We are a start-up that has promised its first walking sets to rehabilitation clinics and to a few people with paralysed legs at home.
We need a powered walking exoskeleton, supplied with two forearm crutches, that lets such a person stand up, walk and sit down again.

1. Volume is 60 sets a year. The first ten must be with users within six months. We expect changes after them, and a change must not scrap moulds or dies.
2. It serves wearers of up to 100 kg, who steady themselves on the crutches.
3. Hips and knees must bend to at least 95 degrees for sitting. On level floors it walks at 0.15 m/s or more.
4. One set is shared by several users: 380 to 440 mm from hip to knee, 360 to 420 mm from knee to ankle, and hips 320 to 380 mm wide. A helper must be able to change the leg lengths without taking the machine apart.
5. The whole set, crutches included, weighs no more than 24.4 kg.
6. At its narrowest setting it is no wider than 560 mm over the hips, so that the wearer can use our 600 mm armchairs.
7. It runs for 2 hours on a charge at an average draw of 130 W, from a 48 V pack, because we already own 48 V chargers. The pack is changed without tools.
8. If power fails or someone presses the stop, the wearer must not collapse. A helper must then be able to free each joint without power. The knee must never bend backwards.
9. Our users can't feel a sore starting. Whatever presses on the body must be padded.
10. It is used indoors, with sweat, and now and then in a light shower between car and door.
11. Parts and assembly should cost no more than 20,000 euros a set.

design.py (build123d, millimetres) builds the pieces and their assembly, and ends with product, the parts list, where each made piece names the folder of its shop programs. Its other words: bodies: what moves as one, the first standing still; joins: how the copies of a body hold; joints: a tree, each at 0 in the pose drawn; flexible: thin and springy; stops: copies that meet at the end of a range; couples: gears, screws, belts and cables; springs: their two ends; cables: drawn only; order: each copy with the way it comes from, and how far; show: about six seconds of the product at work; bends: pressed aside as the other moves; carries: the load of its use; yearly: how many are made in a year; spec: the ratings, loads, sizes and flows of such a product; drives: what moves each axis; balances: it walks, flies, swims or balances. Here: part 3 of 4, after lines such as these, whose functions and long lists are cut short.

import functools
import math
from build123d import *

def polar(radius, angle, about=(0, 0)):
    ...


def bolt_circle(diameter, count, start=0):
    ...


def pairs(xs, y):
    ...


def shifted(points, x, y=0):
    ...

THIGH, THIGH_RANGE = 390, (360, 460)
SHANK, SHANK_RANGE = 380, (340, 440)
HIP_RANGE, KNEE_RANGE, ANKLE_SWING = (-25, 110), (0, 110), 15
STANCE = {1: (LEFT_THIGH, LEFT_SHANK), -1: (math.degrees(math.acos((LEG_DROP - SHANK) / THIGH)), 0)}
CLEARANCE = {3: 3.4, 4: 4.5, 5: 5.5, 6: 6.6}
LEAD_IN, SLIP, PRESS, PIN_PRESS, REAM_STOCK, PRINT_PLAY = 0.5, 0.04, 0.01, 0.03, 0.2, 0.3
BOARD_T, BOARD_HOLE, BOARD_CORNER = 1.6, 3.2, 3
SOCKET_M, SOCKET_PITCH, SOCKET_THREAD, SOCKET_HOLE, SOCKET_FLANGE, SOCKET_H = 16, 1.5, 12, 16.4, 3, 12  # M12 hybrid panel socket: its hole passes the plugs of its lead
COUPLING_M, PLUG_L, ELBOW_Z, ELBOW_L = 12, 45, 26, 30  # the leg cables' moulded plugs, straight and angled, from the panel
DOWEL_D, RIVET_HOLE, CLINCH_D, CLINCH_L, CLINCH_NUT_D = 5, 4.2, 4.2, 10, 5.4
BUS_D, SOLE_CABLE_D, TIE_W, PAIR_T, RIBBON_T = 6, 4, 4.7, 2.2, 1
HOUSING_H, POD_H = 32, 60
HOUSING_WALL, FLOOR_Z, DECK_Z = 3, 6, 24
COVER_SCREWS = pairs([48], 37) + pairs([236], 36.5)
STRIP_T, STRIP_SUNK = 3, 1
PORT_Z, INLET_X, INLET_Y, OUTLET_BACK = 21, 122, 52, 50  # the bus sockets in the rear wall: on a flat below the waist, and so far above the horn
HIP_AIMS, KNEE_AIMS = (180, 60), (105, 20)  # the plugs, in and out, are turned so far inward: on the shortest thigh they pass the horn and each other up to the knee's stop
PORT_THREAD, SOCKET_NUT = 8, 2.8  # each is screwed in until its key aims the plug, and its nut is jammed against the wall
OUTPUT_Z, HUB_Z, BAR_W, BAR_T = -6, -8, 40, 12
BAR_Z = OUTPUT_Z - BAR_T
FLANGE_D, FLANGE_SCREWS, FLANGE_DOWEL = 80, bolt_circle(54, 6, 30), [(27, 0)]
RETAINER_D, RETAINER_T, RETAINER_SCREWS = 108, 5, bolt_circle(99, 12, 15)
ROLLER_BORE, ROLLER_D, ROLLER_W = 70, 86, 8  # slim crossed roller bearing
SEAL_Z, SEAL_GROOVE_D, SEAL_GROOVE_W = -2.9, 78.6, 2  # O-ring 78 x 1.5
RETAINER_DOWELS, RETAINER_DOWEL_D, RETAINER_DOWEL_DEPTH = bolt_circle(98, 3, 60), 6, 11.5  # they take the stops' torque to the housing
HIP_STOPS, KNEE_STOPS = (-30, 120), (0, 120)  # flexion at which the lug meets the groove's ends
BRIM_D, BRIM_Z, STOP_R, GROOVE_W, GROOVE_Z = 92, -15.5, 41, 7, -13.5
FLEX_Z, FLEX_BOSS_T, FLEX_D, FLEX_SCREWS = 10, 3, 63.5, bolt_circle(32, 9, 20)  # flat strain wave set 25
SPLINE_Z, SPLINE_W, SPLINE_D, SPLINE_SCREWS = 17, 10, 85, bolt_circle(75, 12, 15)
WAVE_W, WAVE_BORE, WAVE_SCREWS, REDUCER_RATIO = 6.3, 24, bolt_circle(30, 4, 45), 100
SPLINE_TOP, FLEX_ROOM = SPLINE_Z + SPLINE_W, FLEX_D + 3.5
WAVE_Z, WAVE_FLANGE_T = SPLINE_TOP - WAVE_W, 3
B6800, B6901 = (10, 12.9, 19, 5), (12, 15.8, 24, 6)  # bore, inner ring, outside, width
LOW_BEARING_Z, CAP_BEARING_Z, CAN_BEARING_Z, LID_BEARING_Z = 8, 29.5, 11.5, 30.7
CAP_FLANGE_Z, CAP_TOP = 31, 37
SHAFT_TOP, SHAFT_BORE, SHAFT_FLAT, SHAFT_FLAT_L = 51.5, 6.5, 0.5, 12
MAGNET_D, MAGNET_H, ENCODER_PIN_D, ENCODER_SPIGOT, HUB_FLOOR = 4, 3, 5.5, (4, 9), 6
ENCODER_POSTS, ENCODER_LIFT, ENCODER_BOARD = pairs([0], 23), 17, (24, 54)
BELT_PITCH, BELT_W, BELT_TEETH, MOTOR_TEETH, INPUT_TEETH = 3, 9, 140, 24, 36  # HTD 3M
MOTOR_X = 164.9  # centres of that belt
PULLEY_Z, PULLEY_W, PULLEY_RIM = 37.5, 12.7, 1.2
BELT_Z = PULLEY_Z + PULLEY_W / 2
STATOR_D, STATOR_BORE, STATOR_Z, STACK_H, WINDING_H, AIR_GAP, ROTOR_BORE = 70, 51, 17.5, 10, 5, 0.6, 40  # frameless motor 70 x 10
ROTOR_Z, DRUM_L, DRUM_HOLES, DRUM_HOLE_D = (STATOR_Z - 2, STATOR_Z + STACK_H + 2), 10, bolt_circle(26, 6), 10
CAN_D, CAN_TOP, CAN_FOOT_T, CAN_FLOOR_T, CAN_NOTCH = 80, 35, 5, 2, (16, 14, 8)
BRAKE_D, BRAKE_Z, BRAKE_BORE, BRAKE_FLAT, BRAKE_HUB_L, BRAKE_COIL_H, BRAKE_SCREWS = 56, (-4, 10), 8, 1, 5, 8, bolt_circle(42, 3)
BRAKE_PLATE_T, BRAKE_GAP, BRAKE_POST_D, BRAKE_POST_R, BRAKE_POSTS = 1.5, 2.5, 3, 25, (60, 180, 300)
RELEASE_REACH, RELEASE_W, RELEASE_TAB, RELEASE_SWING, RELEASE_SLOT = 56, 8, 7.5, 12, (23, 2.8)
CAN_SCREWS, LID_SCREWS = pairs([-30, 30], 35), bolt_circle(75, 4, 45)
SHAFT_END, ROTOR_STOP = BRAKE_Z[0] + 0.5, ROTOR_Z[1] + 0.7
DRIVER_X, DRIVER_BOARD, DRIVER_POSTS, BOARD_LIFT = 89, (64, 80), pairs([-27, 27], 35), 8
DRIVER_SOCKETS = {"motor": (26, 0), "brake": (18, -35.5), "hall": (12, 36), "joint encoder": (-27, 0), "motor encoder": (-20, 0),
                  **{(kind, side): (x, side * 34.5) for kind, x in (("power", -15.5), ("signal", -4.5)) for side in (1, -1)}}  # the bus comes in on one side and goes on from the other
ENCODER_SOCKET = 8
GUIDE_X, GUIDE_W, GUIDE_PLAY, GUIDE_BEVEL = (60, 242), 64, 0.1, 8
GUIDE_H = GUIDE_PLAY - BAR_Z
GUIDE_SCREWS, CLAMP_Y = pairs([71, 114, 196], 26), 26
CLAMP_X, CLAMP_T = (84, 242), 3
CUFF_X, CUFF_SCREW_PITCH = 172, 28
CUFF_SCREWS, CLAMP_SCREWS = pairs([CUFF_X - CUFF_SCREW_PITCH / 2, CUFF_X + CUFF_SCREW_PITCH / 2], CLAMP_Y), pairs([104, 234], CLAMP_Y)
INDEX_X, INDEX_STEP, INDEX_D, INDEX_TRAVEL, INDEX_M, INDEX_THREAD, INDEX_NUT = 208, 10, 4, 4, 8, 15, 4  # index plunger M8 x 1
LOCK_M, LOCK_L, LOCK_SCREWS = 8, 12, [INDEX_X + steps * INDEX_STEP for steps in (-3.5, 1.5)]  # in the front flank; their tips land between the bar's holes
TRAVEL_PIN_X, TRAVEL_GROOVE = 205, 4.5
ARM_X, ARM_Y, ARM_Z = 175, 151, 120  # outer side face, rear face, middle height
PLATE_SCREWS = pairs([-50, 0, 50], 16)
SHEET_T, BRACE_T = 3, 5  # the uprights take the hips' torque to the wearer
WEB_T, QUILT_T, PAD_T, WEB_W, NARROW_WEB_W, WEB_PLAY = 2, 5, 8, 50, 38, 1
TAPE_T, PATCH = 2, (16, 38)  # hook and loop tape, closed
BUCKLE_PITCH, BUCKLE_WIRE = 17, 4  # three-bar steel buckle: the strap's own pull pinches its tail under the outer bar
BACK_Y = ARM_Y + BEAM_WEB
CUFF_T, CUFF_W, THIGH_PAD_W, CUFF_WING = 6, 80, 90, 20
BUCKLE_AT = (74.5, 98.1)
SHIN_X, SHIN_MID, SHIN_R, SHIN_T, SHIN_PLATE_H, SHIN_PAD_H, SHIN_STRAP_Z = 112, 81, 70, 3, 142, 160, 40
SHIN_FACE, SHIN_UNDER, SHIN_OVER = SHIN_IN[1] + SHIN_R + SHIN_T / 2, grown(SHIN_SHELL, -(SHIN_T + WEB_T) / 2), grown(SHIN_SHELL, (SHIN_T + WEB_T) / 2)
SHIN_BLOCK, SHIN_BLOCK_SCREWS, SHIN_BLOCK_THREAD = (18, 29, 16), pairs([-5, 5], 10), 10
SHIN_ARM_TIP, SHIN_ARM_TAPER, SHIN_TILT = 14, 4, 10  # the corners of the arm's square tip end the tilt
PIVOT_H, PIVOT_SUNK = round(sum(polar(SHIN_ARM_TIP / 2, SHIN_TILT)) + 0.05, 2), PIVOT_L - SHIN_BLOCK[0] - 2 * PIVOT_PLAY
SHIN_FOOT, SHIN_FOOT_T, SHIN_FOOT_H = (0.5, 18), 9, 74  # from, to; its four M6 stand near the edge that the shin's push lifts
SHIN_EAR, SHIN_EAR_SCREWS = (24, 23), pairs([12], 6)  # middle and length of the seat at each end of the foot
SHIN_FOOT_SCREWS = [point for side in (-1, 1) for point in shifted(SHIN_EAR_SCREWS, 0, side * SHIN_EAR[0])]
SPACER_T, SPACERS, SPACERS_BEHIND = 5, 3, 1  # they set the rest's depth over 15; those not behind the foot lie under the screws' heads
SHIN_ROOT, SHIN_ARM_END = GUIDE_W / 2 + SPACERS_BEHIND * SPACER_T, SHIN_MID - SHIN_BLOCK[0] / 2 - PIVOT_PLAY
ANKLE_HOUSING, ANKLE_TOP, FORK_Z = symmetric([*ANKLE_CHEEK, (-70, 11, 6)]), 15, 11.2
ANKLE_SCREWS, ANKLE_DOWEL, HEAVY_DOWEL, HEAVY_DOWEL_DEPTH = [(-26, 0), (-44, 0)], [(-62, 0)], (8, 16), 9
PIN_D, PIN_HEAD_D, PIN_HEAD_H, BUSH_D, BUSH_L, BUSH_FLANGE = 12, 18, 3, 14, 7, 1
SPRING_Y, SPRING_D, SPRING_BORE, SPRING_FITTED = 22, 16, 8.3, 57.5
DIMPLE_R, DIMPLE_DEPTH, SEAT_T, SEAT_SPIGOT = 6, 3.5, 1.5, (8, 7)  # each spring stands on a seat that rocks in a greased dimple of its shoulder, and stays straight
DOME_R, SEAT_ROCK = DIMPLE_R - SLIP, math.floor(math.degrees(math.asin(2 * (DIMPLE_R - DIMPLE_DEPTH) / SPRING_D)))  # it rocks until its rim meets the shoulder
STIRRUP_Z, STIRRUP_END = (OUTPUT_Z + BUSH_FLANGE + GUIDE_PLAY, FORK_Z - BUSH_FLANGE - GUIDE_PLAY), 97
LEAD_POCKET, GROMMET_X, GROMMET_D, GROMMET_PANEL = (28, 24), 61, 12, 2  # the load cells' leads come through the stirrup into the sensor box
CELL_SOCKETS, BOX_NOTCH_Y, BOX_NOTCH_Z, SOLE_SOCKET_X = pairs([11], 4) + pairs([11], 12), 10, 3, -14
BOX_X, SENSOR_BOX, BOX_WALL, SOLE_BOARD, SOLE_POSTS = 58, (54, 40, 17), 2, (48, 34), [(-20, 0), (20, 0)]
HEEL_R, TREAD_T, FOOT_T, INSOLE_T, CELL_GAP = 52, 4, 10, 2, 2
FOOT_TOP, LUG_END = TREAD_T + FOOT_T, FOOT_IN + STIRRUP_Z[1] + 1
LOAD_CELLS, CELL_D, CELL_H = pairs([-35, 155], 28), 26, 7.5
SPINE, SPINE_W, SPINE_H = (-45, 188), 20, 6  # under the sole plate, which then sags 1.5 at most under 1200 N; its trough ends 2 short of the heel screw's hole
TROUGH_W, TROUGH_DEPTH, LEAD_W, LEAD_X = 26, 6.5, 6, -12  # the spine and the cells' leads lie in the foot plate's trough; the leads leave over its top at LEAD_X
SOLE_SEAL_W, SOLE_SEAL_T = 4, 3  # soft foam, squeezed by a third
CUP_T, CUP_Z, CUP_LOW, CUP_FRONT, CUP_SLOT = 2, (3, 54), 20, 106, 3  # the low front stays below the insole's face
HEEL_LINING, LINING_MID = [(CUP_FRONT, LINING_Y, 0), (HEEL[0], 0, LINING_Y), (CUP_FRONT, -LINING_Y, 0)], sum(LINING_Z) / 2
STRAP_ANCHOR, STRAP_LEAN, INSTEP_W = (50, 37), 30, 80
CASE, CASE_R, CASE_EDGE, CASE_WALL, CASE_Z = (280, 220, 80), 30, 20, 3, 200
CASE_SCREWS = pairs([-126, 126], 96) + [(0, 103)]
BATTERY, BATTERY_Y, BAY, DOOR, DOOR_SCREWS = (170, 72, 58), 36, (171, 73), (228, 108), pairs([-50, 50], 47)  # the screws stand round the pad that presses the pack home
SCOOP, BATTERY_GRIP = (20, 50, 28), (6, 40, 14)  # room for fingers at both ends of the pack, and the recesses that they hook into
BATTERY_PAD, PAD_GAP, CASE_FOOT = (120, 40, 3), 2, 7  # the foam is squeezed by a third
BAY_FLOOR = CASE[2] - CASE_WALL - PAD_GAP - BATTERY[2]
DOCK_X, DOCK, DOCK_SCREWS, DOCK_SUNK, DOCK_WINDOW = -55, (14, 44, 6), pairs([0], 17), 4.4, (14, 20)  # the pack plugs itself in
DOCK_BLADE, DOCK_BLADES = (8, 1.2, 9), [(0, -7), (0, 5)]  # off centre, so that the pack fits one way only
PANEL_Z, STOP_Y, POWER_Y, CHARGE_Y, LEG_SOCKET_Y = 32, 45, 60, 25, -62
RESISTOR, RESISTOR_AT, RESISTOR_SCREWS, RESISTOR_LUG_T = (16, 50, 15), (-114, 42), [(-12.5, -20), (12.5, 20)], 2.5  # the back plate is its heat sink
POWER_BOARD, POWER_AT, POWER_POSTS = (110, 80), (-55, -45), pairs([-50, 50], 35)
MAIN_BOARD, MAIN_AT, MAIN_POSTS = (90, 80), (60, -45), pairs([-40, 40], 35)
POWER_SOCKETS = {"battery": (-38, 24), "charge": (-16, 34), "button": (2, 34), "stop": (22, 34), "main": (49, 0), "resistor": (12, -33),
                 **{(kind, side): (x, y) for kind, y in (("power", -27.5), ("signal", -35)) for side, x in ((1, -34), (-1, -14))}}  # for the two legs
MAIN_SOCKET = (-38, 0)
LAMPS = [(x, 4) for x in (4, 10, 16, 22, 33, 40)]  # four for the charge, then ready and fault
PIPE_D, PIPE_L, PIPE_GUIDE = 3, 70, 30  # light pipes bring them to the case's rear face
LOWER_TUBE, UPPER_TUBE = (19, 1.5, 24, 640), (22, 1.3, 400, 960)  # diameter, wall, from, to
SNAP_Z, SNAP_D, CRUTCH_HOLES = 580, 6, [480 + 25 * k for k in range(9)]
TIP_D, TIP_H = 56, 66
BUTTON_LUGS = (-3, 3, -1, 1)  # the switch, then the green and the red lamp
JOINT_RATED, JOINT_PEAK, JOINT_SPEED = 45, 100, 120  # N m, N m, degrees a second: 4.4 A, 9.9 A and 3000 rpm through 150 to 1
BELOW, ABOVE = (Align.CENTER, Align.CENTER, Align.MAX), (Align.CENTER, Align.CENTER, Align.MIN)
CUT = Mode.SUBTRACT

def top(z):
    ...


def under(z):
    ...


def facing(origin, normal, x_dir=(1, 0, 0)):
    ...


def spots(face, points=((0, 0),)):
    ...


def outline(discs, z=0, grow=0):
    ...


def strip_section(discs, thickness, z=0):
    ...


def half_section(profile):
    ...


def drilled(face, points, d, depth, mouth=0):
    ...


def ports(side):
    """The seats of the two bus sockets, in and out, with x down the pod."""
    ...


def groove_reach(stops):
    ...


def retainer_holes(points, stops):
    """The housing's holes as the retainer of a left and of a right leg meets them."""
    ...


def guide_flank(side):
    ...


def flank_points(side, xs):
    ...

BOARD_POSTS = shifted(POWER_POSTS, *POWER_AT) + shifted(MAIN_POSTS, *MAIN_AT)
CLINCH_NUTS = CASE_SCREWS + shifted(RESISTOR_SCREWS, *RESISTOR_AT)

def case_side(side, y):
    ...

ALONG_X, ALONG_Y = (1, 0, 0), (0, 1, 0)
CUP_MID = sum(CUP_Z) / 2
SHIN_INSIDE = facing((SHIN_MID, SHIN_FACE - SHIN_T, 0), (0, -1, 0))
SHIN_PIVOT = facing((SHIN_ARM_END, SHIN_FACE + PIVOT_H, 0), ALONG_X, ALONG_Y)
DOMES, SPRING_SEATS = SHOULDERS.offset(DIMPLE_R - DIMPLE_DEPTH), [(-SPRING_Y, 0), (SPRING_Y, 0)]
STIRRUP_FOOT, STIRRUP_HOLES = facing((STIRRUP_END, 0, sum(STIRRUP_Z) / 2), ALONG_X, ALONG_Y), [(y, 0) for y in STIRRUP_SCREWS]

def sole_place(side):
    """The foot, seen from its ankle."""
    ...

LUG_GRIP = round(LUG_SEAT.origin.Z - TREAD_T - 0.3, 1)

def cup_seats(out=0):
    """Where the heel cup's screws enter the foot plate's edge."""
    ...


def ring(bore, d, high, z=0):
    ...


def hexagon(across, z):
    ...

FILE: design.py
def make_brake_body():
    coil_z = BRAKE_Z[1] - BRAKE_COIL_H
    with BuildPart() as body:
        revolve(half_section([(16, coil_z), (BRAKE_D, coil_z), (BRAKE_D, BRAKE_Z[1], LEAD_IN), (16, BRAKE_Z[1])]), Axis.Z)
        add(ring(16, BRAKE_D - 1, 2, coil_z - 2))  # the armature, pulled off the disc
        add(ring(16, BRAKE_D, BRAKE_PLATE_T, BRAKE_Z[0]))
        with Locations(*spots(top(BRAKE_Z[0]), [polar(BRAKE_POST_R, angle) for angle in BRAKE_POSTS])):
            Cylinder(BRAKE_POST_D / 2, coil_z - BRAKE_Z[0], align=ABOVE)
        drilled(top(BRAKE_Z[1]), BRAKE_SCREWS, 3, BRAKE_COIL_H - 1)
    return body.part


def make_brake_lever():
    # Balls on ramps lift the armature as it turns, and detents keep it at either end; they are inside the bought brake
    low, thick = BRAKE_Z[0] + BRAKE_PLATE_T + 0.1, BRAKE_GAP - 0.2
    with BuildPart() as lever:
        with BuildSketch(top(low)):
            Circle(BRAKE_D / 2)
            Rectangle(RELEASE_W, 2 * RELEASE_REACH)
            Circle(BRAKE_POST_R - BRAKE_POST_D, mode=CUT)
            for angle in BRAKE_POSTS:
                SlotArc(CenterArc((0, 0), BRAKE_POST_R, angle, -RELEASE_SWING, mode=Mode.PRIVATE), BRAKE_POST_D + 0.1, mode=CUT)
        extrude(amount=thick)
        with Locations(*spots(top(low + thick), pairs([0], RELEASE_REACH - thick / 2))):
            Box(RELEASE_W, thick, RELEASE_TAB, align=BELOW)
        fillet(lever.edges().filter_by(Axis.Y).group_by(Axis.Z)[0], 3)
    return lever.part


def make_brake_disc():
    with BuildPart() as disc:
        add(ring(0, BRAKE_D - 13, 2.2, BRAKE_Z[0] + 1.65))
        add(ring(0, 14, BRAKE_HUB_L, SHAFT_END))
        with BuildSketch(top(SHAFT_END)):
            Circle(BRAKE_BORE / 2)
            with Locations((BRAKE_BORE / 2 - BRAKE_FLAT, 0)):
                Rectangle(BRAKE_BORE, BRAKE_BORE, align=(Align.MIN, Align.CENTER), mode=CUT)
        extrude(amount=BRAKE_HUB_L, mode=CUT)
    return disc.part


def make_buckle():
    long, wide, wire = 2 * BUCKLE_PITCH, WEB_W + WEB_PLAY, BUCKLE_WIRE
    with BuildPart() as buckle:
        with BuildSketch(Plane.XZ):
            RectangleRounded(long + wire, wide + 2 * wire, wire + 1)
            RectangleRounded(long - wire, wide, 1, mode=CUT)
        extrude(amount=wire / 2, both=True)
        fillet(buckle.edges().filter_by(Axis.Y, reverse=True), 0.49 * wire)
        Cylinder(0.48 * wire, wide + wire)
    return buckle.part


def make_patch(size=PATCH, thick=TAPE_T / 2):
    with BuildPart() as patch:
        Box(*size, thick, align=ABOVE)
    return patch.part


def make_closure(halves, width):
    with BuildPart() as tape:
        for half in halves:
            extrude(strip_section(half, TAPE_T / 2), width / 2, both=True)
    return tape.part


def make_grommet():
    with BuildPart() as grommet:
        revolve(half_section([(8, -GROMMET_PANEL - 2), (16, -GROMMET_PANEL - 2, 0.8), (16, -GROMMET_PANEL), (GROMMET_D, -GROMMET_PANEL), (GROMMET_D, 0), (16, 0), (16, 2, 0.8), (8, 2)]), Axis.Z)
    return grommet.part


def make_inner_ring(size):
    return ring(size[0], size[1], size[3])


def make_outer_ring(size):
    with BuildPart() as outer:
        revolve(half_section([(size[1] + 0.5, 0), (size[2], 0, 0.3), (size[2], size[3], 0.3), (size[1] + 0.5, size[3])]), Axis.Z)
    return outer.part


def make_roller_inner_ring():
    with BuildPart() as inner:
        revolve(half_section([(ROLLER_BORE, 0, 0.4), (77.5, 0), (77.5, ROLLER_W), (ROLLER_BORE, ROLLER_W, 0.4)]), Axis.Z)
    return inner.part


def make_circular_spline():
    with BuildPart() as spline:
        revolve(half_section([(FLEX_D + 0.4, SPLINE_Z), (SPLINE_D - 0.02, SPLINE_Z, 0.4), (SPLINE_D - 0.02, SPLINE_TOP, 0.4), (FLEX_D + 0.4, SPLINE_TOP)]), Axis.Z)
        drilled(top(SPLINE_TOP), SPLINE_SCREWS, CLEARANCE[3], SPLINE_W)
    return spline.part


def make_flexspline():
    boss = FLEX_Z + FLEX_BOSS_T
    with BuildPart() as cup:
        revolve(half_section([(WAVE_BORE, FLEX_Z, 0.4), (40, FLEX_Z), (40, FLEX_Z + 1), (FLEX_D, FLEX_Z + 1), (FLEX_D, SPLINE_TOP - 0.3), (FLEX_D - 1.4, SPLINE_TOP - 0.3),
                              (FLEX_D - 1.4, FLEX_Z + 1.6), (40, FLEX_Z + 1.6), (40, boss), (WAVE_BORE, boss)]), Axis.Z)
        drilled(top(boss), FLEX_SCREWS, CLEARANCE[4], FLEX_BOSS_T)
    return cup.part


def make_wave_generator():
    with BuildPart() as wave:
        revolve(half_section([(WAVE_BORE, WAVE_Z, 0.4), (FLEX_D - 1.6, WAVE_Z, 0.4), (FLEX_D - 1.6, SPLINE_TOP, 0.4), (WAVE_BORE, SPLINE_TOP)]), Axis.Z)
        drilled(top(SPLINE_TOP), WAVE_SCREWS, 3, WAVE_W)
    return wave.part


def make_motor_stator():
    with BuildPart() as stator:
        add(ring(STATOR_BORE + 2.6, STATOR_D - 4, STACK_H + 2 * WINDING_H, STATOR_Z - WINDING_H))
        chamfer(stator.edges().filter_by(GeomType.CIRCLE), 1.5)
        with Locations(top(STATOR_Z - WINDING_H), top(STATOR_Z + STACK_H + WINDING_H)):
            with PolarLocations(30, 18):
                Box(9, 1, 7.5, mode=CUT)  # between the coils
        add(ring(STATOR_BORE, STATOR_D, STACK_H, STATOR_Z))
        with BuildSketch(top(STATOR_Z + STACK_H + WINDING_H)):  # Hall sensor board
            Circle(32)
            Circle(STATOR_BORE / 2 + 0.4, mode=CUT)
            Rectangle(STATOR_D, STATOR_D, align=(Align.MAX, Align.CENTER), mode=CUT)
        extrude(amount=1.2)
    return stator.part


def make_motor_rotor():
    with BuildPart() as rotor:
        add(ring(ROTOR_BORE, STATOR_BORE - 2 * AIR_GAP, ROTOR_Z[1] - ROTOR_Z[0], ROTOR_Z[0]))
        with PolarLocations(STATOR_BORE / 2 - AIR_GAP, 20):
            Box(5, 0.5, 4 * CAN_TOP, mode=CUT)  # between the magnets
    return rotor.part


def pitch_radius(teeth):
    return teeth * BELT_PITCH / math.tau


def make_pulley(teeth, bore):
    tips = pitch_radius(teeth) - 0.38
    with BuildPart() as pulley:
        with BuildSketch():
            Circle(tips)
            with PolarLocations(tips, teeth):
                SlotOverall(2.56, 1.9, mode=CUT)
        extrude(amount=PULLEY_W / 2 - PULLEY_RIM, both=True)
        with Locations(top(PULLEY_W / 2), under(-PULLEY_W / 2)):
            Cylinder(tips + 2, PULLEY_RIM, align=BELOW)
        drilled(top(PULLEY_W / 2), [(0, 0)], bore, PULLEY_W)
        drilled(Plane.YZ.offset(tips), [(0, 0)], 4, tips)
    return pulley.part


def make_timing_belt():
    wheels = [(0, 0, pitch_radius(INPUT_TEETH)), (MOTOR_X, 0, pitch_radius(MOTOR_TEETH))]
    with BuildPart() as belt:
        with BuildSketch():
            add(outline(wheels, 0, 0.8))
            add(outline(wheels, 0, -0.38), mode=CUT)
            runs = outline(wheels, 0, -0.38).edges().filter_by(GeomType.LINE)
            with Locations(*[run.position_at(k * BELT_PITCH / run.length) for run in runs for k in range(3, int(run.length / BELT_PITCH) - 1)]):
                Circle(1)  # teeth, drawn on the two free runs
        extrude(amount=BELT_W / 2, both=True)
    return belt.part


def make_index_body():
    with BuildPart() as body:
        Cylinder(INDEX_M / 2, INDEX_THREAD, align=BELOW)
        extrude(hexagon(10, 0), 5)
        drilled(top(5), [(0, 0)], INDEX_D + 0.06, INDEX_THREAD + 5)
    return body.part


def make_index_pin():
    tip = -INDEX_THREAD - INDEX_TRAVEL
    with BuildPart() as pin:
        revolve(half_section([(0, tip), (INDEX_D, tip, 0.3), (INDEX_D, 5), (10, 5), (10, 12), (18, 15), (18, 22, 2), (0, 22)]), Axis.Z)
    return pin.part


def make_ankle_bush():
    with BuildPart() as bush:
        revolve(half_section([(PIN_D, BUSH_FLANGE - BUSH_L), (BUSH_D, BUSH_FLANGE - BUSH_L, 0.3), (BUSH_D, 0), (20, 0), (20, BUSH_FLANGE), (PIN_D, BUSH_FLANGE)]), Axis.Z)
    return bush.part


def make_load_cell():
    with BuildPart() as cell:
        revolve(half_section([(0, 0), (CELL_D, 0, 0.5), (CELL_D, CELL_H - 1.5), (9, CELL_H - 1.5), (9, CELL_H), (3, CELL_H), (3, 1.5), (0, 1.5)]), Axis.Z)
    return cell.part


def make_pack(long, wide, high, edge):
    with BuildPart() as pack:
        Box(long, wide, high, align=ABOVE)
        fillet(pack.edges().filter_by(Axis.Y), edge)
    return pack.part


def make_battery():
    with BuildPart() as pack:
        add(make_pack(*BATTERY, 3))
        with Locations(*[(end * (BATTERY[0] - BATTERY_GRIP[0]) / 2, 0, BATTERY[2] - 5) for end in (-1, 1)]):
            Box(*BATTERY_GRIP, align=BELOW, mode=CUT)
        with Locations(*shifted(DOCK_BLADES, DOCK_X)):
            Box(DOCK_BLADE[0] + 1, DOCK_BLADE[1], DOCK_BLADE[2] + 1, align=ABOVE, mode=CUT)
    return pack.part


def make_battery_dock():
    with BuildPart() as dock:
        Box(*DOCK, align=BELOW)
        with Locations(*DOCK_BLADES):
            Box(*DOCK_BLADE, align=ABOVE)
        drilled(top(0), DOCK_SCREWS, 3.2, DOCK[2])
        drilled(top(0), DOCK_SCREWS, 6.5, DOCK_SUNK)
    return dock.part


def make_braking_resistor():
    with BuildPart() as resistor:
        Box(*RESISTOR, align=ABOVE)
        chamfer(resistor.edges().filter_by(Axis.Y).group_by(Axis.Z)[-1], 3)
        with Locations(*RESISTOR_SCREWS):
            Box(10, 10, RESISTOR_LUG_T, align=ABOVE)
        drilled(top(RESISTOR_LUG_T), RESISTOR_SCREWS, CLEARANCE[4], RESISTOR_LUG_T)
    return resistor.part


def make_stop_button():
    with BuildPart() as button:
        revolve(half_section([(0, -34), (15, -34), (15, -9.5), (16, -9.5), (16, 0), (20, 0), (20, 5), (14, 5), (14, 13), (30, 15), (30, 27, 4), (0, 27)]), Axis.Z)
    return button.part


def make_push_button(lugs=2):
    with BuildPart() as button:
        revolve(half_section([(0, -18), (10.5, -18), (10.5, -12), (12, -12), (12, 0), (15, 0), (15, 2, 0.5), (10, 2), (10, 3.5, 0.8), (0, 3.5)]), Axis.Z)
        with Locations(*pairs([0], 7.5)):
            Box(15, 2, 2, align=ABOVE, mode=CUT)  # spanner flats
        with Locations(*[(x, 0, -18) for x in BUTTON_LUGS[:lugs]]):
            Box(0.5, 2, 5, align=BELOW)
    return button.part


def make_light_pipe():
    with BuildPart() as pipe:
        revolve(half_section([(0, -PIPE_L), (PIPE_D, -PIPE_L, 0.3), (PIPE_D, 0), (4.2, 0), (4.2, 1, 0.5), (0, 1)]), Axis.Z)
    return pipe.part


def make_charge_socket():
    with BuildPart() as socket:
        revolve(half_section([(0, -15), (6, -15), (6, -12), (10, -12), (10, 0), (13.5, 0), (13.5, 3, 0.5), (8, 3), (8, -4), (5.5, -4), (5.5, 2), (0, 2)]), Axis.Z)
        drilled(top(2), bolt_circle(3.4, 3, 30), 1, 6)
    return socket.part


def make_crutch_tip():
    bore, floor = LOWER_TUBE[0] / 2 - 0.2, LOWER_TUBE[2]
    with BuildPart() as tip:
        with BuildSketch(Plane.XZ):
            with BuildLine():
                flare = ThreePointArc((TIP_D / 2, 7), (20, 20), (17, 36))
                Polyline(flare @ 1, (16, TIP_H - 2), (14, TIP_H), (bore, TIP_H), (bore, floor), (0, floor), (0, 2), (18, 0), (TIP_D / 2, 0), flare @ 0)
            make_face()
        revolve(axis=Axis.Z)
    return tip.part


def make_clinch_standoff():
    with BuildPart() as standoff:
        revolve(half_section([(3, 0), (CLINCH_D, 0), (CLINCH_D, CLINCH_L), (3, CLINCH_L)]), Axis.Z)
    return standoff.part


def make_clinch_nut():
    with BuildPart() as nut:
        revolve(half_section([(4, -0.9), (CLINCH_NUT_D, -0.9), (CLINCH_NUT_D, 0), (7.9, 0), (7.9, 2), (4, 2)]), Axis.Z)
    return nut.part


def make_cable_tie():
    with BuildPart() as tie:
        Cylinder(SOLE_CABLE_D / 2 + 1, 2.5)
        with Locations((SOLE_CABLE_D / 2 + 1.7, 0)):
            Box(3.6, 5, TIE_W)
        Cylinder(SOLE_CABLE_D / 2, TIE_W, mode=CUT)
    return tie.part


def make_o_ring():
    with BuildPart() as seal:
        Torus((78 + 1.5) / 2, 1.5 / 2)
    return seal.part


def make_snap_button():
    leaf = math.sqrt((LOWER_TUBE[0] - 2 * LOWER_TUBE[1]) ** 2 - 8 ** 2) / 2 - 0.27
    with BuildPart() as clip:
        with BuildSketch(Plane.YZ):
            with BuildLine():
                FilletPolyline((leaf, 5), (leaf, -5), (2.4, -33), (-2.4, -33), (-leaf, -5), (-leaf, 5), radius=1.8)
            trace(line_width=0.5)
        extrude(amount=4, both=True)
        with Locations(facing((0, leaf, 0), ALONG_Y), facing((0, -leaf, 0), (0, -1, 0))):
            Cylinder(SNAP_D / 2, 12.7 - leaf, align=ABOVE)
        fillet(clip.edges().group_by(Axis.Y)[0] + clip.edges().group_by(Axis.Y)[-1], 1.5)
    return clip.part


# ======== Putting it together: each copy's place, its body and its step in the order

PLACES, BODIES = {}, {"pelvis": []}
JOINS, JOINTS, STOPS, COUPLES, DRIVES, SPRINGS, BENDS, CABLES = [], [], [], [], [], [], [], []
UP, DOWN, HERE = (0, 0, 1), (0, 0, -1), [Location()]
SIDES = {1: "left", -1: "right"}


def world_point(frame, *point):
    return [round(v, 4) for v in (frame * Pos(*point)).position]


def world_way(frame, *way):
    return [round(v, 6) for v in ((frame * Pos(*way)).position - frame.position).normalized()]


class Bench:
    """A group that is built aside in a frame of its own."""

    def __init__(self, name, frame, body):
        self.name, self.frame, self.body, self.steps = name, frame, body, []

    def aside(self, name, place=Location(), body=None):
        return Bench(f"{self.name} {name}", self.frame * place, body or self.body)

    def at(self, place):
        """The same group, worked on in another frame."""
        bench = Bench(self.name, self.frame * place, self.body)
        bench.steps = self.steps
        return bench

    def copy(self, piece, place, body):
        PLACES.setdefault(piece, []).append(self.frame * place)
        name = f"{piece}-{len(PLACES[piece])}"
        BODIES.setdefault(body or self.body, []).append(name)
        return name

    def step(self, names, place, way, travel):
        move = {"in_place": way} if isinstance(way, str) else {"from": world_way(self.frame * place, *way), "travel": travel}
        self.steps.append({"put": names, **(move if any("put" in step for step in self.steps) else {})})

    def put(self, piece, places=HERE, way=UP, travel=70, body=None, **joins):
        """Copies come in along way, in their own coordinates; press=copy, glue=copy and the like join them."""
        names = [self.copy(piece, place, body) for place in places]
        self.step(names, places[0], way, travel)
        for kind, others in joins.items():
            JOINS.extend([name, others if isinstance(others, str) else others[k], kind] for k, name in enumerate(names))
        return names[0] if len(names) == 1 else names

    def bearing(self, kind, z, way, inner_body, outer_body):
        rings = [self.copy(f"{kind} inner ring", Pos(0, 0, z), inner_body), self.copy(f"{kind} outer ring", Pos(0, 0, z), outer_body)]
        self.step(rings, Location(), way, 70)
        return rings

    def take(self, group, way=UP, travel=70):
        self.steps.append({"group": group.name, "steps": group.steps})
        self.step(["@" + group.name], Location(), way, travel)

    def run(self, *stations):
        """Points of a cable, each (x, y, z) and its direction there."""
        return [[self.body, world_point(self.frame, *s[:3]), world_way(self.frame, *s[3:])] for s in stations]


def cable(d, *runs):
    CABLES.append({"d": d, "finish": "black rubber", "through": [point for run in runs for point in run]})


def backward(run):
    return [[body, point, [-v for v in way]] for body, point, way in reversed(run)]


def joint(name, kind, on, moves, frame, axis, **more):
    JOINTS.append({"name": name, "type": kind, "on": on, "moves": moves, "at": world_point(frame, 0, 0, 0), "axis": world_way(frame, *axis), **more})


def put_pad(bench, piece, places, way, travel=70, **joins):
    """Its binding is pressed on hot before it is fitted."""
    bound = bench.aside(piece.lower(), places[0])
    pad = bound.put(piece, **joins)
    bound.put(f"{piece} binding", way="wound", glue=pad)
    bench.steps.append({"group": bound.name, "steps": bound.steps})
    bench.step(["@" + bound.name], places[0], way, travel)
    return pad


def put_closure(bench, piece, places, strap):
    """The hook half is sewn to one layer of a strap, the loop half to the layer that closes over it."""
    bench.put(piece, places, "wound", sew=strap)


def put_pulley(bench, piece, shaft_d, body):
    bench.put(piece, spots(top(BELT_Z)), body=body)
    bench.put("Set screw M4x4", spots(facing((shaft_d / 2 - SHAFT_FLAT + 4, 0, BELT_Z), ALONG_X, ALONG_Y)), travel=14, body=body)

def build_motor(pod, rotor_body):
    shell = pod.aside("motor", Pos(MOTOR_X, 0))
    can = shell.put("Motor can")
    stator = shell.put("Motor stator", glue=can)
    pod.take(shell)
    motor = pod.at(Pos(MOTOR_X, 0))
    motor.put("Countersunk screw M3x8", spots(top(BRAKE_Z[1] + CAN_FLOOR_T), BRAKE_SCREWS))
    motor.put("Cap screw M4x10", spots(top(FLOOR_Z + CAN_FOOT_T), CAN_SCREWS))
    spindle = motor.aside("spindle", body=rotor_body)
    shaft = spindle.put("Motor shaft")
    rotor = spindle.put("Motor rotor", way=DOWN, glue=shaft)
    spindle.put("Encoder magnet", spots(top(SHAFT_TOP - MAGNET_H)), glue=shaft)
    for z, way in ((CAN_BEARING_Z, DOWN), (LID_BEARING_Z, UP)):
        JOINS.append([spindle.bearing("Bearing 6800", z, way, rotor_body, pod.body)[0], shaft, "press"])
    motor.take(spindle)
    motor.put("Motor lid")
    motor.put("Button screw M3x10", spots(top(CAP_TOP), LID_SCREWS))
    put_pulley(motor, "Motor pulley", B6800[0], rotor_body)
    return [stator, rotor]


def build_reducer(pod, housing, kind, stops, midway, parent, output, input_body):
    hub = pod.put("Output hub", [output], DOWN, body=parent)
    pod.put("Dowel 5x10", [output * place for place in spots(under(HUB_Z + 6), FLANGE_DOWEL)], body=parent, press=hub)
    pod.bearing("Joint bearing", 0, DOWN, parent, pod.body)
    seal = pod.aside("seal", body=parent)
    seal.put("Seal ring")
    seal.put("Output O-ring", spots(top(SEAL_Z)), "opened")
    pod.take(seal, DOWN)
    pod.put("Retainer dowel", spots(under(RETAINER_DOWEL_DEPTH), RETAINER_DOWELS), press=housing)
    pod.put(f"{kind} retainer", [midway], DOWN)
    pod.at(midway).put("Countersunk screw M3x12", spots(under(-RETAINER_T), retainer_holes(RETAINER_SCREWS, stops)))
    sender = pod.aside("sender", body=parent)
    pin = sender.put("Encoder pin", press=hub)
    sender.put("Encoder magnet", spots(top(SHAFT_TOP - MAGNET_H)), glue=pin)
    pod.take(sender)
    flexspline = pod.put("Flexspline", [output], body=parent)
    pod.put("Cap screw M4x12", [output * place for place in spots(top(FLEX_Z + FLEX_BOSS_T), FLEX_SCREWS)], body=parent)
    pod.put("Circular spline")
    spindle = pod.aside("input", body=input_body)
    shaft = spindle.put("Input shaft")
    wave = spindle.put("Wave generator")
    spindle.put("Countersunk screw M3x8", spots(under(WAVE_Z - WAVE_FLANGE_T), WAVE_SCREWS))
    JOINS.append([spindle.bearing("Bearing 6800", LOW_BEARING_Z, DOWN, input_body, parent)[0], shaft, "press"])
    JOINS.append([spindle.bearing("Bearing 6901", CAP_BEARING_Z, UP, input_body, pod.body)[0], shaft, "press"])
    pod.take(spindle)
    pod.put("Reducer cap")
    pod.put("Cap screw M3x20", spots(top(CAP_FLANGE_Z), SPLINE_SCREWS))
    put_pulley(pod, "Input pulley", B6901[0], input_body)
    return [wave, flexspline]


def build_pod(side, name, frame, parent, body, stops, sense, limits, angle):
    """A whole drive with its bar guide. Returns its bench."""
    pod, input_body, rotor_body = Bench(f"{name} pod", frame, body), f"{name} input", f"{name} rotor"
    guide, release = pod.put("Bar guide"), f"{name} brake release"
    brake = [pod.copy(f"Brake {part}", Pos(MOTOR_X, 0), on) for part, on in (("body", body), ("lever", release), ("disc", rotor_body))]
    pod.step(brake, Location(), UP, 70)
    housing = pod.put(f"{SIDES[side].title()} pod housing")
    pod.put("Countersunk screw M5x16", spots(top(FLOOR_Z), GUIDE_SCREWS))
    pod.put("Dowel 5x10", spots(under(0), [(TRAVEL_PIN_X, 0)]), press=guide)
    midway, output = (Rot(0, 0, -sense * side * flexion) for flexion in (sum(stops) / 2, angle))
    gears = build_reducer(pod, housing, name.split()[1].title(), stops, midway, parent, output, input_body)
    motor = build_motor(pod, rotor_body)
    posts, board_top = shifted(DRIVER_POSTS, DRIVER_X), FLOOR_Z + BOARD_LIFT + BOARD_T
    pod.put("Standoff M3x8", spots(top(FLOOR_Z), posts))
    pod.put("Driver board", [Pos(DRIVER_X, 0, FLOOR_Z + BOARD_LIFT)])
    pod.put("Button screw M3x6", spots(top(board_top), posts))
    belt = pod.put("Timing belt", spots(top(BELT_Z)), "wound")
    posts, encoder_z = ENCODER_POSTS + shifted(ENCODER_POSTS, MOTOR_X), CAP_TOP + ENCODER_LIFT
    pod.put("Standoff M3x17", spots(top(CAP_TOP), posts))
    pod.put("Encoder board", [under(encoder_z + BOARD_T).location * Pos(x, 0) * Rot(0, 0, turn) for x, turn in ((0, 0), (MOTOR_X, 180))], DOWN)
    pod.put("Button screw M3x6", spots(top(encoder_z + BOARD_T), posts))
    for k, port in enumerate(ports(side), 1):
        socket = pod.aside(f"socket {k}", port.location)
        socket.put("Bus socket", spots(top(SOCKET_THREAD - PORT_THREAD)))
        socket.put("Socket nut", way=DOWN, travel=20)
        pod.take(socket, tuple(port.z_dir), 30)
    shell = pod.aside("cover")
    cover = shell.put(f"{SIDES[side].title()} pod cover")
    shell.put("Insert M4", spots(under(DECK_Z), COVER_SCREWS), press=cover)
    shell.put("Trim strip", spots(top(POD_H - STRIP_SUNK)), glue=cover)
    pod.take(shell)
    pod.put("Cap screw M4x25", spots(under(5), COVER_SCREWS))

    number, axis = belt.rpartition("-")[2], (0, 0, sense * side)
    joint(name, "hinge", parent, body, frame, axis, range=[limit - angle for limit in limits])
    joint(input_body, "hinge", body, input_body, frame, axis)
    joint(rotor_body, "hinge", body, rotor_body, frame * Pos(MOTOR_X, 0), axis)
    joint(release, "hinge", body, release, frame * Pos(MOTOR_X, 0, -BRAKE_GAP / 2), UP, range=[0, RELEASE_SWING], holds_by=brake[:2])
    COUPLES.append({"follows": input_body, "drive": name, "ratio": REDUCER_RATIO, "between": gears, "unit": True})
    COUPLES.append({"follows": rotor_body, "drive": input_body, "between": [f"Motor pulley-{number}", f"Input pulley-{number}"], "belt": belt})
    DRIVES.append({"joint": name, "by": motor, "rated": JOINT_RATED, "peak": JOINT_PEAK, "speed": JOINT_SPEED, "brake": True})

    def plug(socket, aside=0, high=4):
        x, y = DRIVER_SOCKETS[socket]
        return DRIVER_X + x, y + aside, board_top + high, 0, 0, 1

    lead_z, brake_z = STATOR_Z + STACK_H + 3, (FLOOR_Z + BRAKE_Z[1]) / 2
    for y in (-3, 0, 3):
        cable(1.8, pod.run(plug("motor", y), (MOTOR_X - 42, y, lead_z, 1, 0, 0), (MOTOR_X - 33, y, lead_z, 1, 0, 0)))
    cable(1.6, pod.run(plug("hall"), (MOTOR_X - 50, 9, lead_z + 2.5, 1, -1, 0), (MOTOR_X - 41, 5.5, lead_z + 2.5, 1, 0, 0), (MOTOR_X - 30, 5.5, lead_z + 2.5, 1, 0, 0)))
    cable(1.6, pod.run((MOTOR_X - BRAKE_D / 2, 0, brake_z, -1, 0, 0), (MOTOR_X - 41, 0, brake_z, -1, 0, 0), (119, -7, brake_z, 0, -1, 0), (124.5, -19, 14, 0.2, -1, 1), (124, -31, 25, -0.5, -1, 0.6), (114, -35.5, 29, -1, 0, 0)),
          backward(pod.run(plug("brake"))))
    cable(2.5, pod.run(plug("joint encoder"), (48, 0, 52, -1, 0, 0), (ENCODER_SOCKET + 2, 0, encoder_z - 1.5, -1, 0, 0)))
    cable(2.5, pod.run(plug("motor encoder"), (95, 0, 52, 1, 0, 0), (MOTOR_X - ENCODER_SOCKET - 2, 0, encoder_z - 1.5, 1, 0, 0)))
    for kind, d, high, apart in (("power", PAIR_T, 12, -2), ("signal", RIBBON_T, 4, 2)):  # each socket has a flat power pair and a four-core ribbon
        way_in, way_out = (pod.aside("port", port.location).run((apart, 0, -PORT_THREAD, *UP)) for port in ports(side))
        x, z = plug((kind, side))[0], 26 - apart
        cable(d, pod.run(plug((kind, side), 0, high), (x + 22, side * (28 - 2 * apart), 35 + high, 1, 0, 0), (INLET_X + apart + 4, side * 32, 36, 0, side * 0.3, -1)), way_in)
        cable(d, pod.run(plug((kind, -side), 0, high), (102, -side * 34, z + 16, 1, 0, 0), (140, -side * 44, z + 5, 1, -side * 0.2, -0.3), (MOTOR_X, -side * 46, z, 1, 0, -0.1),
                         (199, -side * 33, z - 3, 1, side, 0), (212 + apart, 0, z - 4, 0, side, 0)), way_out)
    return pod


def plug_in(bench, port, turn):
    """An angled plug on one of a pod's sockets, turned from pointing down the pod. Returns the start of its cable."""
    place = port.offset(SOCKET_THREAD - PORT_THREAD).location * Rot(0, 0, turn)
    bench.put("Angled plug", [place], travel=30)
    return bench.aside("plug", place).run((ELBOW_L, 0, ELBOW_Z, *ALONG_X))


def bolt_link(bench, piece, stops):
    """A link goes onto its joint's output with the two buffers in its groove."""
    flange = bench.aside("link")
    link = flange.put(piece)
    buffers = flange.put("Stop buffer", spots(top(GROOVE_Z), [polar(STOP_R, end * groove_reach(stops)) for end in (-1, 1)]), travel=20, glue=link)
    bench.take(flange, DOWN, 20)
    bench.put("Cap screw M6x16", spots(under(BAR_Z + 6), FLANGE_SCREWS))
    return link, buffers


def round_limb(side, x):
    return facing((x, 0, 0), (-side, 0, 0), DOWN).location


def foot_raised(side):
    return {f"{SIDES[side]} {word}": 45 for word in ("hip", "knee")}


def clamp_bar(pod, side, bar, length, lengths, screws):
    """The plate closes the guide for good. The plunger finds the step, and two set screws, reached from the front with the wearer in place, clamp the bar against the rear rail."""
    pod.put("Clamp plate", spots(under(-GUIDE_H)))
    pod.put("Button screw M5x12", spots(under(-GUIDE_H - CLAMP_T), screws))
    locks = pod.put("Set screw M8x12", spots(guide_flank(-side), flank_points(-side, LOCK_SCREWS)), travel=30)
    place, index = spots(guide_flank(side), flank_points(side, [INDEX_X]))[0], f"{pod.body} index"
    plunger, body = pod.aside("plunger", place), Pos(0, 0, INDEX_NUT)
    plunger.step([plunger.copy("Index plunger body", body, None), plunger.copy("Index plunger pin", body, index)], body, UP, 40)
    plunger.put("Plunger nut", way=DOWN, travel=20)
    pod.take(plunger, (0, side, 0), 40)
    joint(index, "slide", pod.body, index, pod.frame * place, UP, range=[0, INDEX_TRAVEL])
    joint(f"{pod.body} length", "slide", pod.body, f"{pod.body} bar", pod.frame * Pos(TRAVEL_PIN_X, 0, BAR_Z + BAR_T / 2), ALONG_X,
          range=[limit - length for limit in lengths], after={**foot_raised(side), index: INDEX_TRAVEL}, holds_by=[locks[1], bar])  # the set screws are slackened first too


def build_foot(side, frame, body):
    foot, hand = Bench(body, frame, body), SIDES[side].title()
    plate = foot.put(f"{hand} foot plate")
    foot.put("Tread", way=DOWN, glue=plate)
    foot.put("Load cell", spots(top(FOOT_TOP + CELL_GAP - CELL_H), LOAD_CELLS), glue=plate)
    foot.put("Sole seal", spots(top(FOOT_TOP) if side > 0 else under(FOOT_TOP + SOLE_SEAL_T)), (0, 0, side), glue=plate)
    sole = foot.put("Sole plate", spots(top(FOOT_TOP + CELL_GAP)))
    foot.put("Countersunk screw M3x8", spots(top(FOOT_TOP + CELL_GAP + SHEET_T), LOAD_CELLS))
    foot.put("Insole", spots(top(FOOT_TOP + CELL_GAP + SHEET_T)), glue=sole)
    heel = foot.aside("heel")
    cup = heel.put(f"{hand} heel cup", spots(top(CUP_MID)))
    heel.put("Heel lining", spots(top(LINING_MID)), "wound", glue=cup)
    arch = [Pos(STRAP_ANCHOR[0], 0, STRAP_ANCHOR[1]) * Rot(0, STRAP_LEAN, 0) * facing((0, 0, 0), (side, 0, 0), (0, side, 0)).location]
    strap = heel.put("Foot strap", arch, "threaded")
    put_closure(heel, "Foot closure", arch, strap)
    put_pad(heel, "Instep pad", arch, "wound", sew=strap)
    foot.take(heel)
    for face in cup_seats(CUP_T):
        foot.put("Button screw M4x8", spots(face), travel=30)
    return foot


def build_ankle(side, frame):
    """Shank bar, ankle and foot. Returns the bench, the bar and the way of the cable from the sole board upward."""
    name, bar_body, foot_body = (f"{SIDES[side]} {word}" for word in ("ankle", "shank bar", "foot"))
    stirrup = Bench(f"{name} stirrup", frame, foot_body)
    blade = stirrup.put("Stirrup")
    for face in (under(STIRRUP_Z[0]), top(STIRRUP_Z[1])):
        stirrup.put("Ankle bush", spots(face), press=blade)
    stirrup.put("Grommet", spots(under(STIRRUP_Z[0]), [(GROMMET_X, 0)]), travel=20)
    foot = build_foot(side, frame * sole_place(side), foot_body)
    stirrup.take(foot, ALONG_X, 150)
    stirrup.put("Countersunk screw M6x20", spots(STIRRUP_FOOT.offset(LUG_GRIP), STIRRUP_HOLES))
    posts, board_z = shifted(SOLE_POSTS, BOX_X), STIRRUP_Z[1] + BOARD_LIFT
    stirrup.put("Standoff M3x8", spots(top(STIRRUP_Z[1]), posts))
    stirrup.put("Sole board", spots(under(board_z + BOARD_T), [(BOX_X, 0)]), DOWN)  # it is plugged first, then laid on face down
    inside_wall, notch_z = BOX_X - SENSOR_BOX[0] / 2 + BOX_WALL, STIRRUP_Z[1] + BOX_NOTCH_Z
    stirrup.put("Cable tie", spots(facing((inside_wall + TIE_W / 2, side * BOX_NOTCH_Y, notch_z), ALONG_X, (0, -side, 0))), "tied")  # takes a pull off the plug
    stirrup.put(f"{SIDES[side].title()} sensor box", [Pos(BOX_X, 0, STIRRUP_Z[1])], travel=20)
    stirrup.put("Button screw M3x12", spots(top(STIRRUP_Z[1] + SENSOR_BOX[2]), posts), travel=20)
    for end, y in (("front", -side * SPRING_Y), ("rear", side * SPRING_Y)):
        rocker = f"{name} {end} seat"
        stirrup.put("Spring seat", spots(DOMES, [(y, 0)]), body=rocker)
        joint(rocker, "hinge", foot_body, rocker, frame * DOMES.location * Pos(y, 0), (0, -side, 0), range=[-SEAT_ROCK, SEAT_ROCK])
        spring = stirrup.put(f"{end.title()} ankle spring", spots(DOMES.offset(SEAT_T), [(y, 0)]))
        ends = [world_point(frame * DOMES.location, y, 0, SEAT_T + z) for z in (0, SPRING_FITTED)]
        SPRINGS.append({"copy": spring, "from": [rocker, ends[0]], "to": [bar_body, ends[1]]})
    ankle = Bench(name, frame, bar_body)
    ankle.take(stirrup)
    housing = ankle.put("Ankle housing", travel=30)  # a vice draws it down on the springs until the pin enters
    ankle.put("Dowel 8x16", spots(under(OUTPUT_Z + HEAVY_DOWEL_DEPTH), ANKLE_DOWEL), press=housing)
    bar = ankle.put("Shank bar", way=DOWN, travel=20)
    ankle.put("Ankle pin", way=DOWN, travel=35)
    ankle.put("Cap screw M6x16", spots(under(BAR_Z + 6.5), ANKLE_SCREWS))
    ankle.put("Washer M8", spots(top(ANKLE_TOP)))
    ankle.put("Button screw M8x12", spots(top(ANKLE_TOP + 1.6)))
    joint(name, "hinge", bar_body, foot_body, frame, (0, 0, -side), range=[-ANKLE_SWING, ANKLE_SWING], after=foot_raised(side))
    STOPS.extend({"joint": name, "at": at, "between": [blade, housing]} for at in (-ANKLE_SWING, ANKLE_SWING))

    plug_z, trough_z, gap_z, beside = board_z - 1.5, FOOT_TOP - 3.5, FOOT_TOP + CELL_GAP / 2, (SPINE_W + TROUGH_W) / 4
    for k, ((x, y), (socket_x, socket_y)) in enumerate(zip(LOAD_CELLS, CELL_SOCKETS)):
        along, across, lane, low = math.copysign(1, LEAD_X - x), -math.copysign(1, y), 1.3 * (k - 1.5), FOOT_TOP - TROUGH_DEPTH + 0.7
        z = low if across == side else trough_z  # the inner cells' leads cross under the spine
        start = [(x, y + across * CELL_D / 2, trough_z - 1, 0, across, 0), *[(x, across * step, low, 0, across, 0) for step in (-9, 6) if across == side]]
        cable(1.2, foot.run(*start, (x + 6 * along, side * beside, z, along, 0, 0), (LEAD_X + lane - 9 * along, side * beside, z, along, 0, 0),
                            *[(LEAD_X + lane, side * out, gap_z, 0, side, 0) for out in (TROUGH_W / 2, HEEL_R + CUP_T)], (LEAD_X / 2 + lane, side * (HEEL_R + 6), 30, 0.4, 0, 1)),
              stirrup.run(*[(GROMMET_X, lane, STIRRUP_Z[0] + out, *UP) for out in (-2, 5)], (BOX_X + socket_x - 2, socket_y, plug_z, 1, 0, 0)))
    jacket = stirrup.run(*[(inside_wall + x, side * BOX_NOTCH_Y, notch_z, -1, 0, 0) for x in (TIE_W, -BOX_WALL)])
    cable(RIBBON_T, stirrup.run((BOX_X + SOLE_SOCKET_X, side * BOX_NOTCH_Y, plug_z - 1, -1, 0, 0)), jacket[:1])
    return ankle, bar, jacket


def build_shin_rest(limb, body):
    shin = limb.aside("shin", body=body)
    plate = shin.put("Shin plate")
    shin.put("Shin block", spots(facing((SHIN_MID, SHIN_FACE, 0), ALONG_Y)))
    shin.put("Countersunk screw M3x12", spots(SHIN_INSIDE, SHIN_BLOCK_SCREWS))
    arm = shin.put("Shin arm", way=ALONG_Y, body=limb.body)
    shin.put("Shoulder screw", spots(SHIN_PIVOT.offset(-PIVOT_SUNK)), body=limb.body)
    joint(body, "hinge", limb.body, body, limb.frame * SHIN_PIVOT.offset(SHIN_MID - SHIN_ARM_END).location, UP, range=[-SHIN_TILT, SHIN_TILT], holds_by="load")
    STOPS.extend({"joint": body, "at": at, "between": [plate, arm]} for at in (-SHIN_TILT, SHIN_TILT))

    def put_spacers(y, count):
        for k in range(count):
            limb.put("Shin spacer", spots(facing((0, y + k * SPACER_T, 0), ALONG_Y), pairs([0], SHIN_EAR[0])), travel=40)

    put_spacers(GUIDE_W / 2, SPACERS_BEHIND)
    limb.take(shin, ALONG_Y)
    put_spacers(SHIN_ROOT + SHIN_FOOT_T, SPACERS - SPACERS_BEHIND)
    limb.put("Cap screw M6x35", spots(facing((0, GUIDE_W / 2 + SHIN_FOOT_T + SPACERS * SPACER_T, 0), ALONG_Y), SHIN_FOOT_SCREWS))
    limb.body = body
    put_pad(limb, "Shin pad", HERE, (0, -1, 0), 120, glue=plate)
    for z in (-SHIN_STRAP_Z, SHIN_STRAP_Z):
        strap = limb.put("Shank strap", spots(top(z)), "threaded")
        put_closure(limb, "Shank closure", spots(top(z)), strap)
        limb.put("Calf pad", spots(top(z)), "wound", sew=strap)


def build_leg(side, plane):
    """From the hip bracket down. Returns the bench and the start of its cable to the back unit."""
    word, (thigh_angle, shank_angle) = SIDES[side], STANCE[side]
    hip = plane * Rot(0, 0, -side * thigh_angle)
    bar_frame = hip * Pos(THIGH, 0)
    knee = bar_frame * Rot(0, 0, side * (thigh_angle - shank_angle))
    thigh = build_pod(side, f"{word} hip", hip, "pelvis", f"{word} thigh", HIP_STOPS, -1, HIP_RANGE, thigh_angle)
    shank = build_pod(side, f"{word} knee", knee, f"{word} thigh bar", f"{word} shank", KNEE_STOPS, 1, KNEE_RANGE, thigh_angle - shank_angle)
    ankle, shank_bar, sole_lead = build_ankle(side, knee * Pos(SHANK, 0))

    shank.take(ankle, DOWN, 120)
    clamp_bar(shank, side, shank_bar, SHANK, SHANK_RANGE, CLAMP_SCREWS + CUFF_SCREWS)
    build_shin_rest(shank.at(round_limb(side, SHIN_X)), f"{word} shin rest")

    lower = Bench(f"{word} lower leg", bar_frame, f"{word} thigh bar")
    lower.take(shank)
    thigh_bar, buffers = bolt_link(lower, "Thigh bar", KNEE_STOPS)
    BENDS.append([buffers[side < 0], f"Knee retainer-{len(PLACES['Knee retainer'])}"])  # the straight knee squeezes its buffer
    thigh.take(lower, DOWN, 150)
    clamp_bar(thigh, side, thigh_bar, THIGH, THIGH_RANGE, CLAMP_SCREWS)
    limb = [round_limb(side, CUFF_X)]
    brace = thigh.aside("cuff", limb[0])
    cuff = brace.put("Thigh cuff")
    brace.put("Thigh buckle", [Pos(*BUCKLE_AT)], ALONG_Y)
    brace.put("Thigh band", way="threaded")
    put_closure(brace, "Thigh closure", HERE, brace.put("Thigh strap", way="threaded"))
    thigh.take(brace, DOWN)
    thigh.put("Button screw M5x18", spots(under(-GUIDE_H - CLAMP_T - CUFF_T), CUFF_SCREWS), travel=30)
    put_pad(thigh, "Thigh pad", limb, "wound", glue=cuff)
    hip_feed, hip_onward = (plug_in(thigh, port, side * aim) for port, aim in zip(ports(side), HIP_AIMS))
    knee_feed, knee_onward = (plug_in(shank, port, side * aim) for port, aim in zip(ports(side), KNEE_AIMS))
    leg = Bench(f"{word} leg", plane, "pelvis")
    leg.take(thigh)
    bolt_link(leg, "Hip bracket", HIP_STOPS)

    cable(BUS_D, hip_onward, thigh.run((275, side * 120, -45, 1, side, -0.2), (360, side * 190, -50, 1, 0, 0), (450, side * 122, -50, 1, -side, 0)), backward(knee_feed))
    cable(SOLE_CABLE_D, knee_onward, shank.run((270, side * 100, -10, 0.3, side, -0.6), (296, side * 126, -26, 1, 0, 0)),
          ankle.run((-40, side * 62, 16, 1, -side * 1.2, 0.5), (2, side * 24, ANKLE_TOP + 7, 1, -side * 0.7, -0.25)), backward(sole_lead))
    return leg, hip_feed

def build_back(pelvis):
    """Rear beam and back unit. Returns the starts of the two leg cables."""
    back = pelvis.aside("back", facing((0, BACK_Y + SHEET_T, CASE_Z), ALONG_Y, (-1, 0, 0)).location)
    plate = back.put("Back plate", spots(top(-SHEET_T)))
    back.put("Clinch standoff", spots(top(-SHEET_T), BOARD_POSTS), DOWN, press=plate)
    back.put("Clinch nut", [Pos(x, y) * under(-SHEET_T).location for x, y in CLINCH_NUTS], press=plate)
    back.put("Rear beam", [Pos(0, ARM_Z - CASE_Z) * under(-SHEET_T).location])
    back.put("Button screw M5x12", spots(top(0), shifted(PLATE_SCREWS, 0, ARM_Z - CASE_Z)))
    board_z = CLINCH_L - SHEET_T
    back.put("Power board", [Pos(*POWER_AT, board_z)])
    back.put("Main board", [Pos(*MAIN_AT, board_z)])
    back.put("Button screw M3x6", spots(top(board_z + BOARD_T), BOARD_POSTS))
    back.put("Braking resistor", [Pos(*RESISTOR_AT)])
    back.put("Button screw M4x8", spots(top(RESISTOR_LUG_T), shifted(RESISTOR_SCREWS, *RESISTOR_AT)))
    back.put("Case gasket", glue=plate)
    shell = back.aside("case")
    case = shell.put("Back case")
    shell.put("Battery dock", [Pos(DOCK_X, BATTERY_Y, BAY_FLOOR)])
    shell.put("Tapping screw", spots(top(BAY_FLOOR - DOCK_SUNK), shifted(DOCK_SCREWS, DOCK_X, BATTERY_Y)))
    door_screws = shifted(DOOR_SCREWS, 0, BATTERY_Y)
    shell.put("Insert M4", spots(top(CASE[2] - CASE_WALL), door_screws), press=case)
    shell.put("Light pipe", spots(top(CASE[2]), shifted(LAMPS, *MAIN_AT)), travel=80, glue=case)
    for piece, side, y in (("Stop button", 1, STOP_Y), ("Power button", -1, POWER_Y), ("Charge socket", -1, CHARGE_Y)):
        shell.put(piece, spots(case_side(side, y)))
        shell.put(f"{piece} nut", [case_side(side, y).location * under(-CASE_WALL).location], travel=32)
    for side in SIDES:
        shell.put("Bus socket", spots(case_side(side, LEG_SOCKET_Y)))
        shell.put("Socket nut", [case_side(side, LEG_SOCKET_Y).location * under(-CASE_WALL).location], travel=32)
    back.take(shell)
    back.put("Button screw M4x12", spots(top(CASE_FOOT), CASE_SCREWS), travel=90)
    back.put("Battery", [Pos(0, BATTERY_Y, BAY_FLOOR)])
    door = back.aside("door", Pos(0, BATTERY_Y, CASE[2] - CASE_WALL))
    lid = door.put("Battery door")
    door.put("Battery pad", spots(under(0)), glue=lid)
    door.put("Door gasket", spots(under(0)), glue=lid)
    back.take(door)
    back.put("Thumb screw", spots(top(CASE[2]), door_screws))
    for side in SIDES:
        back.put("Straight plug", spots(case_side(side, LEG_SOCKET_Y)), travel=30)
    pelvis.take(back)

    def plug(socket):
        return *shifted([POWER_SOCKETS[socket]], *POWER_AT)[0], board_z + BOARD_T + 4, 0, 0, 1

    dock_x, wall = DOCK_X - DOCK[0] / 2, CASE[0] / 2
    for y in (-2.5, 2.5):
        cable(3, back.run((plug("battery")[0] + y, *plug("battery")[1:]), (-94 + y, -10, 32, 0, 1, 0), (-95 + y, 14, 16, 0, 1, -0.9), (-88 + y, BATTERY_Y - 7 - y, 8, 1, 1, 0),
                          (dock_x - 12, BATTERY_Y - y, 10, 1, 0, 0.4), (dock_x, BATTERY_Y - y, BAY_FLOOR - DOCK[2] / 2, 1, 0, 0)))
    cable(3, back.run(plug("resistor"), (-70, -60, 42, -1, 0.5, 0), (RESISTOR_AT[0], -16, 22, -0.2, 1, -0.8), (RESISTOR_AT[0], RESISTOR_AT[1] - RESISTOR[1] / 2, RESISTOR[2] / 2, 0, 1, 0)))
    cable(3, back.run(plug("stop"), (0, -14, 36, 1, 0, 0), (82, -12, 36, 1, 0, 0), (95, 2, 34, 0, 1, 0), (95, STOP_Y - 14, PANEL_Z, 0, 1, 0), (wall - 34, STOP_Y, PANEL_Z, 1, 0, 0)))
    cable(3, back.run(plug("button"), (-80, -12, 42, -1, 0.2, 0), (-100, 8, 40, 0, 1, 0), (-101, POWER_Y - 18, 36, 0, 1, -0.2), (23 - wall, POWER_Y, PANEL_Z, -1, 0, 0)))
    cable(3, back.run(plug("charge"), (-92, -14, 38, -1, 0.3, 0), (-110, 6, 35, 0, 1, 0), (15 - wall, CHARGE_Y, PANEL_Z, -1, 0, 0)))
    main = shifted([MAIN_SOCKET], *MAIN_AT)[0]
    cable(3, back.run(plug("main"), (6, main[1], 30, 1, 0, 0), (*main, board_z + BOARD_T + 4, 0, 0, -1)))
    for side in SIDES:
        for kind, d, apart in (("power", PAIR_T, 2), ("signal", RIBBON_T, -2)):
            x, y = plug((kind, side))[:2]
            cable(d, back.run(plug((kind, side)), (x - side * 18, y, PANEL_Z + 6, -side, 0, 0), (-side * (wall - SOCKET_THREAD), LEG_SOCKET_Y + apart, PANEL_Z, -side, 0, 0)))
    return {side: back.run((-side * (wall + PLUG_L), LEG_SOCKET_Y, PANEL_Z, -side, 0, 0)) for side in SIDES}
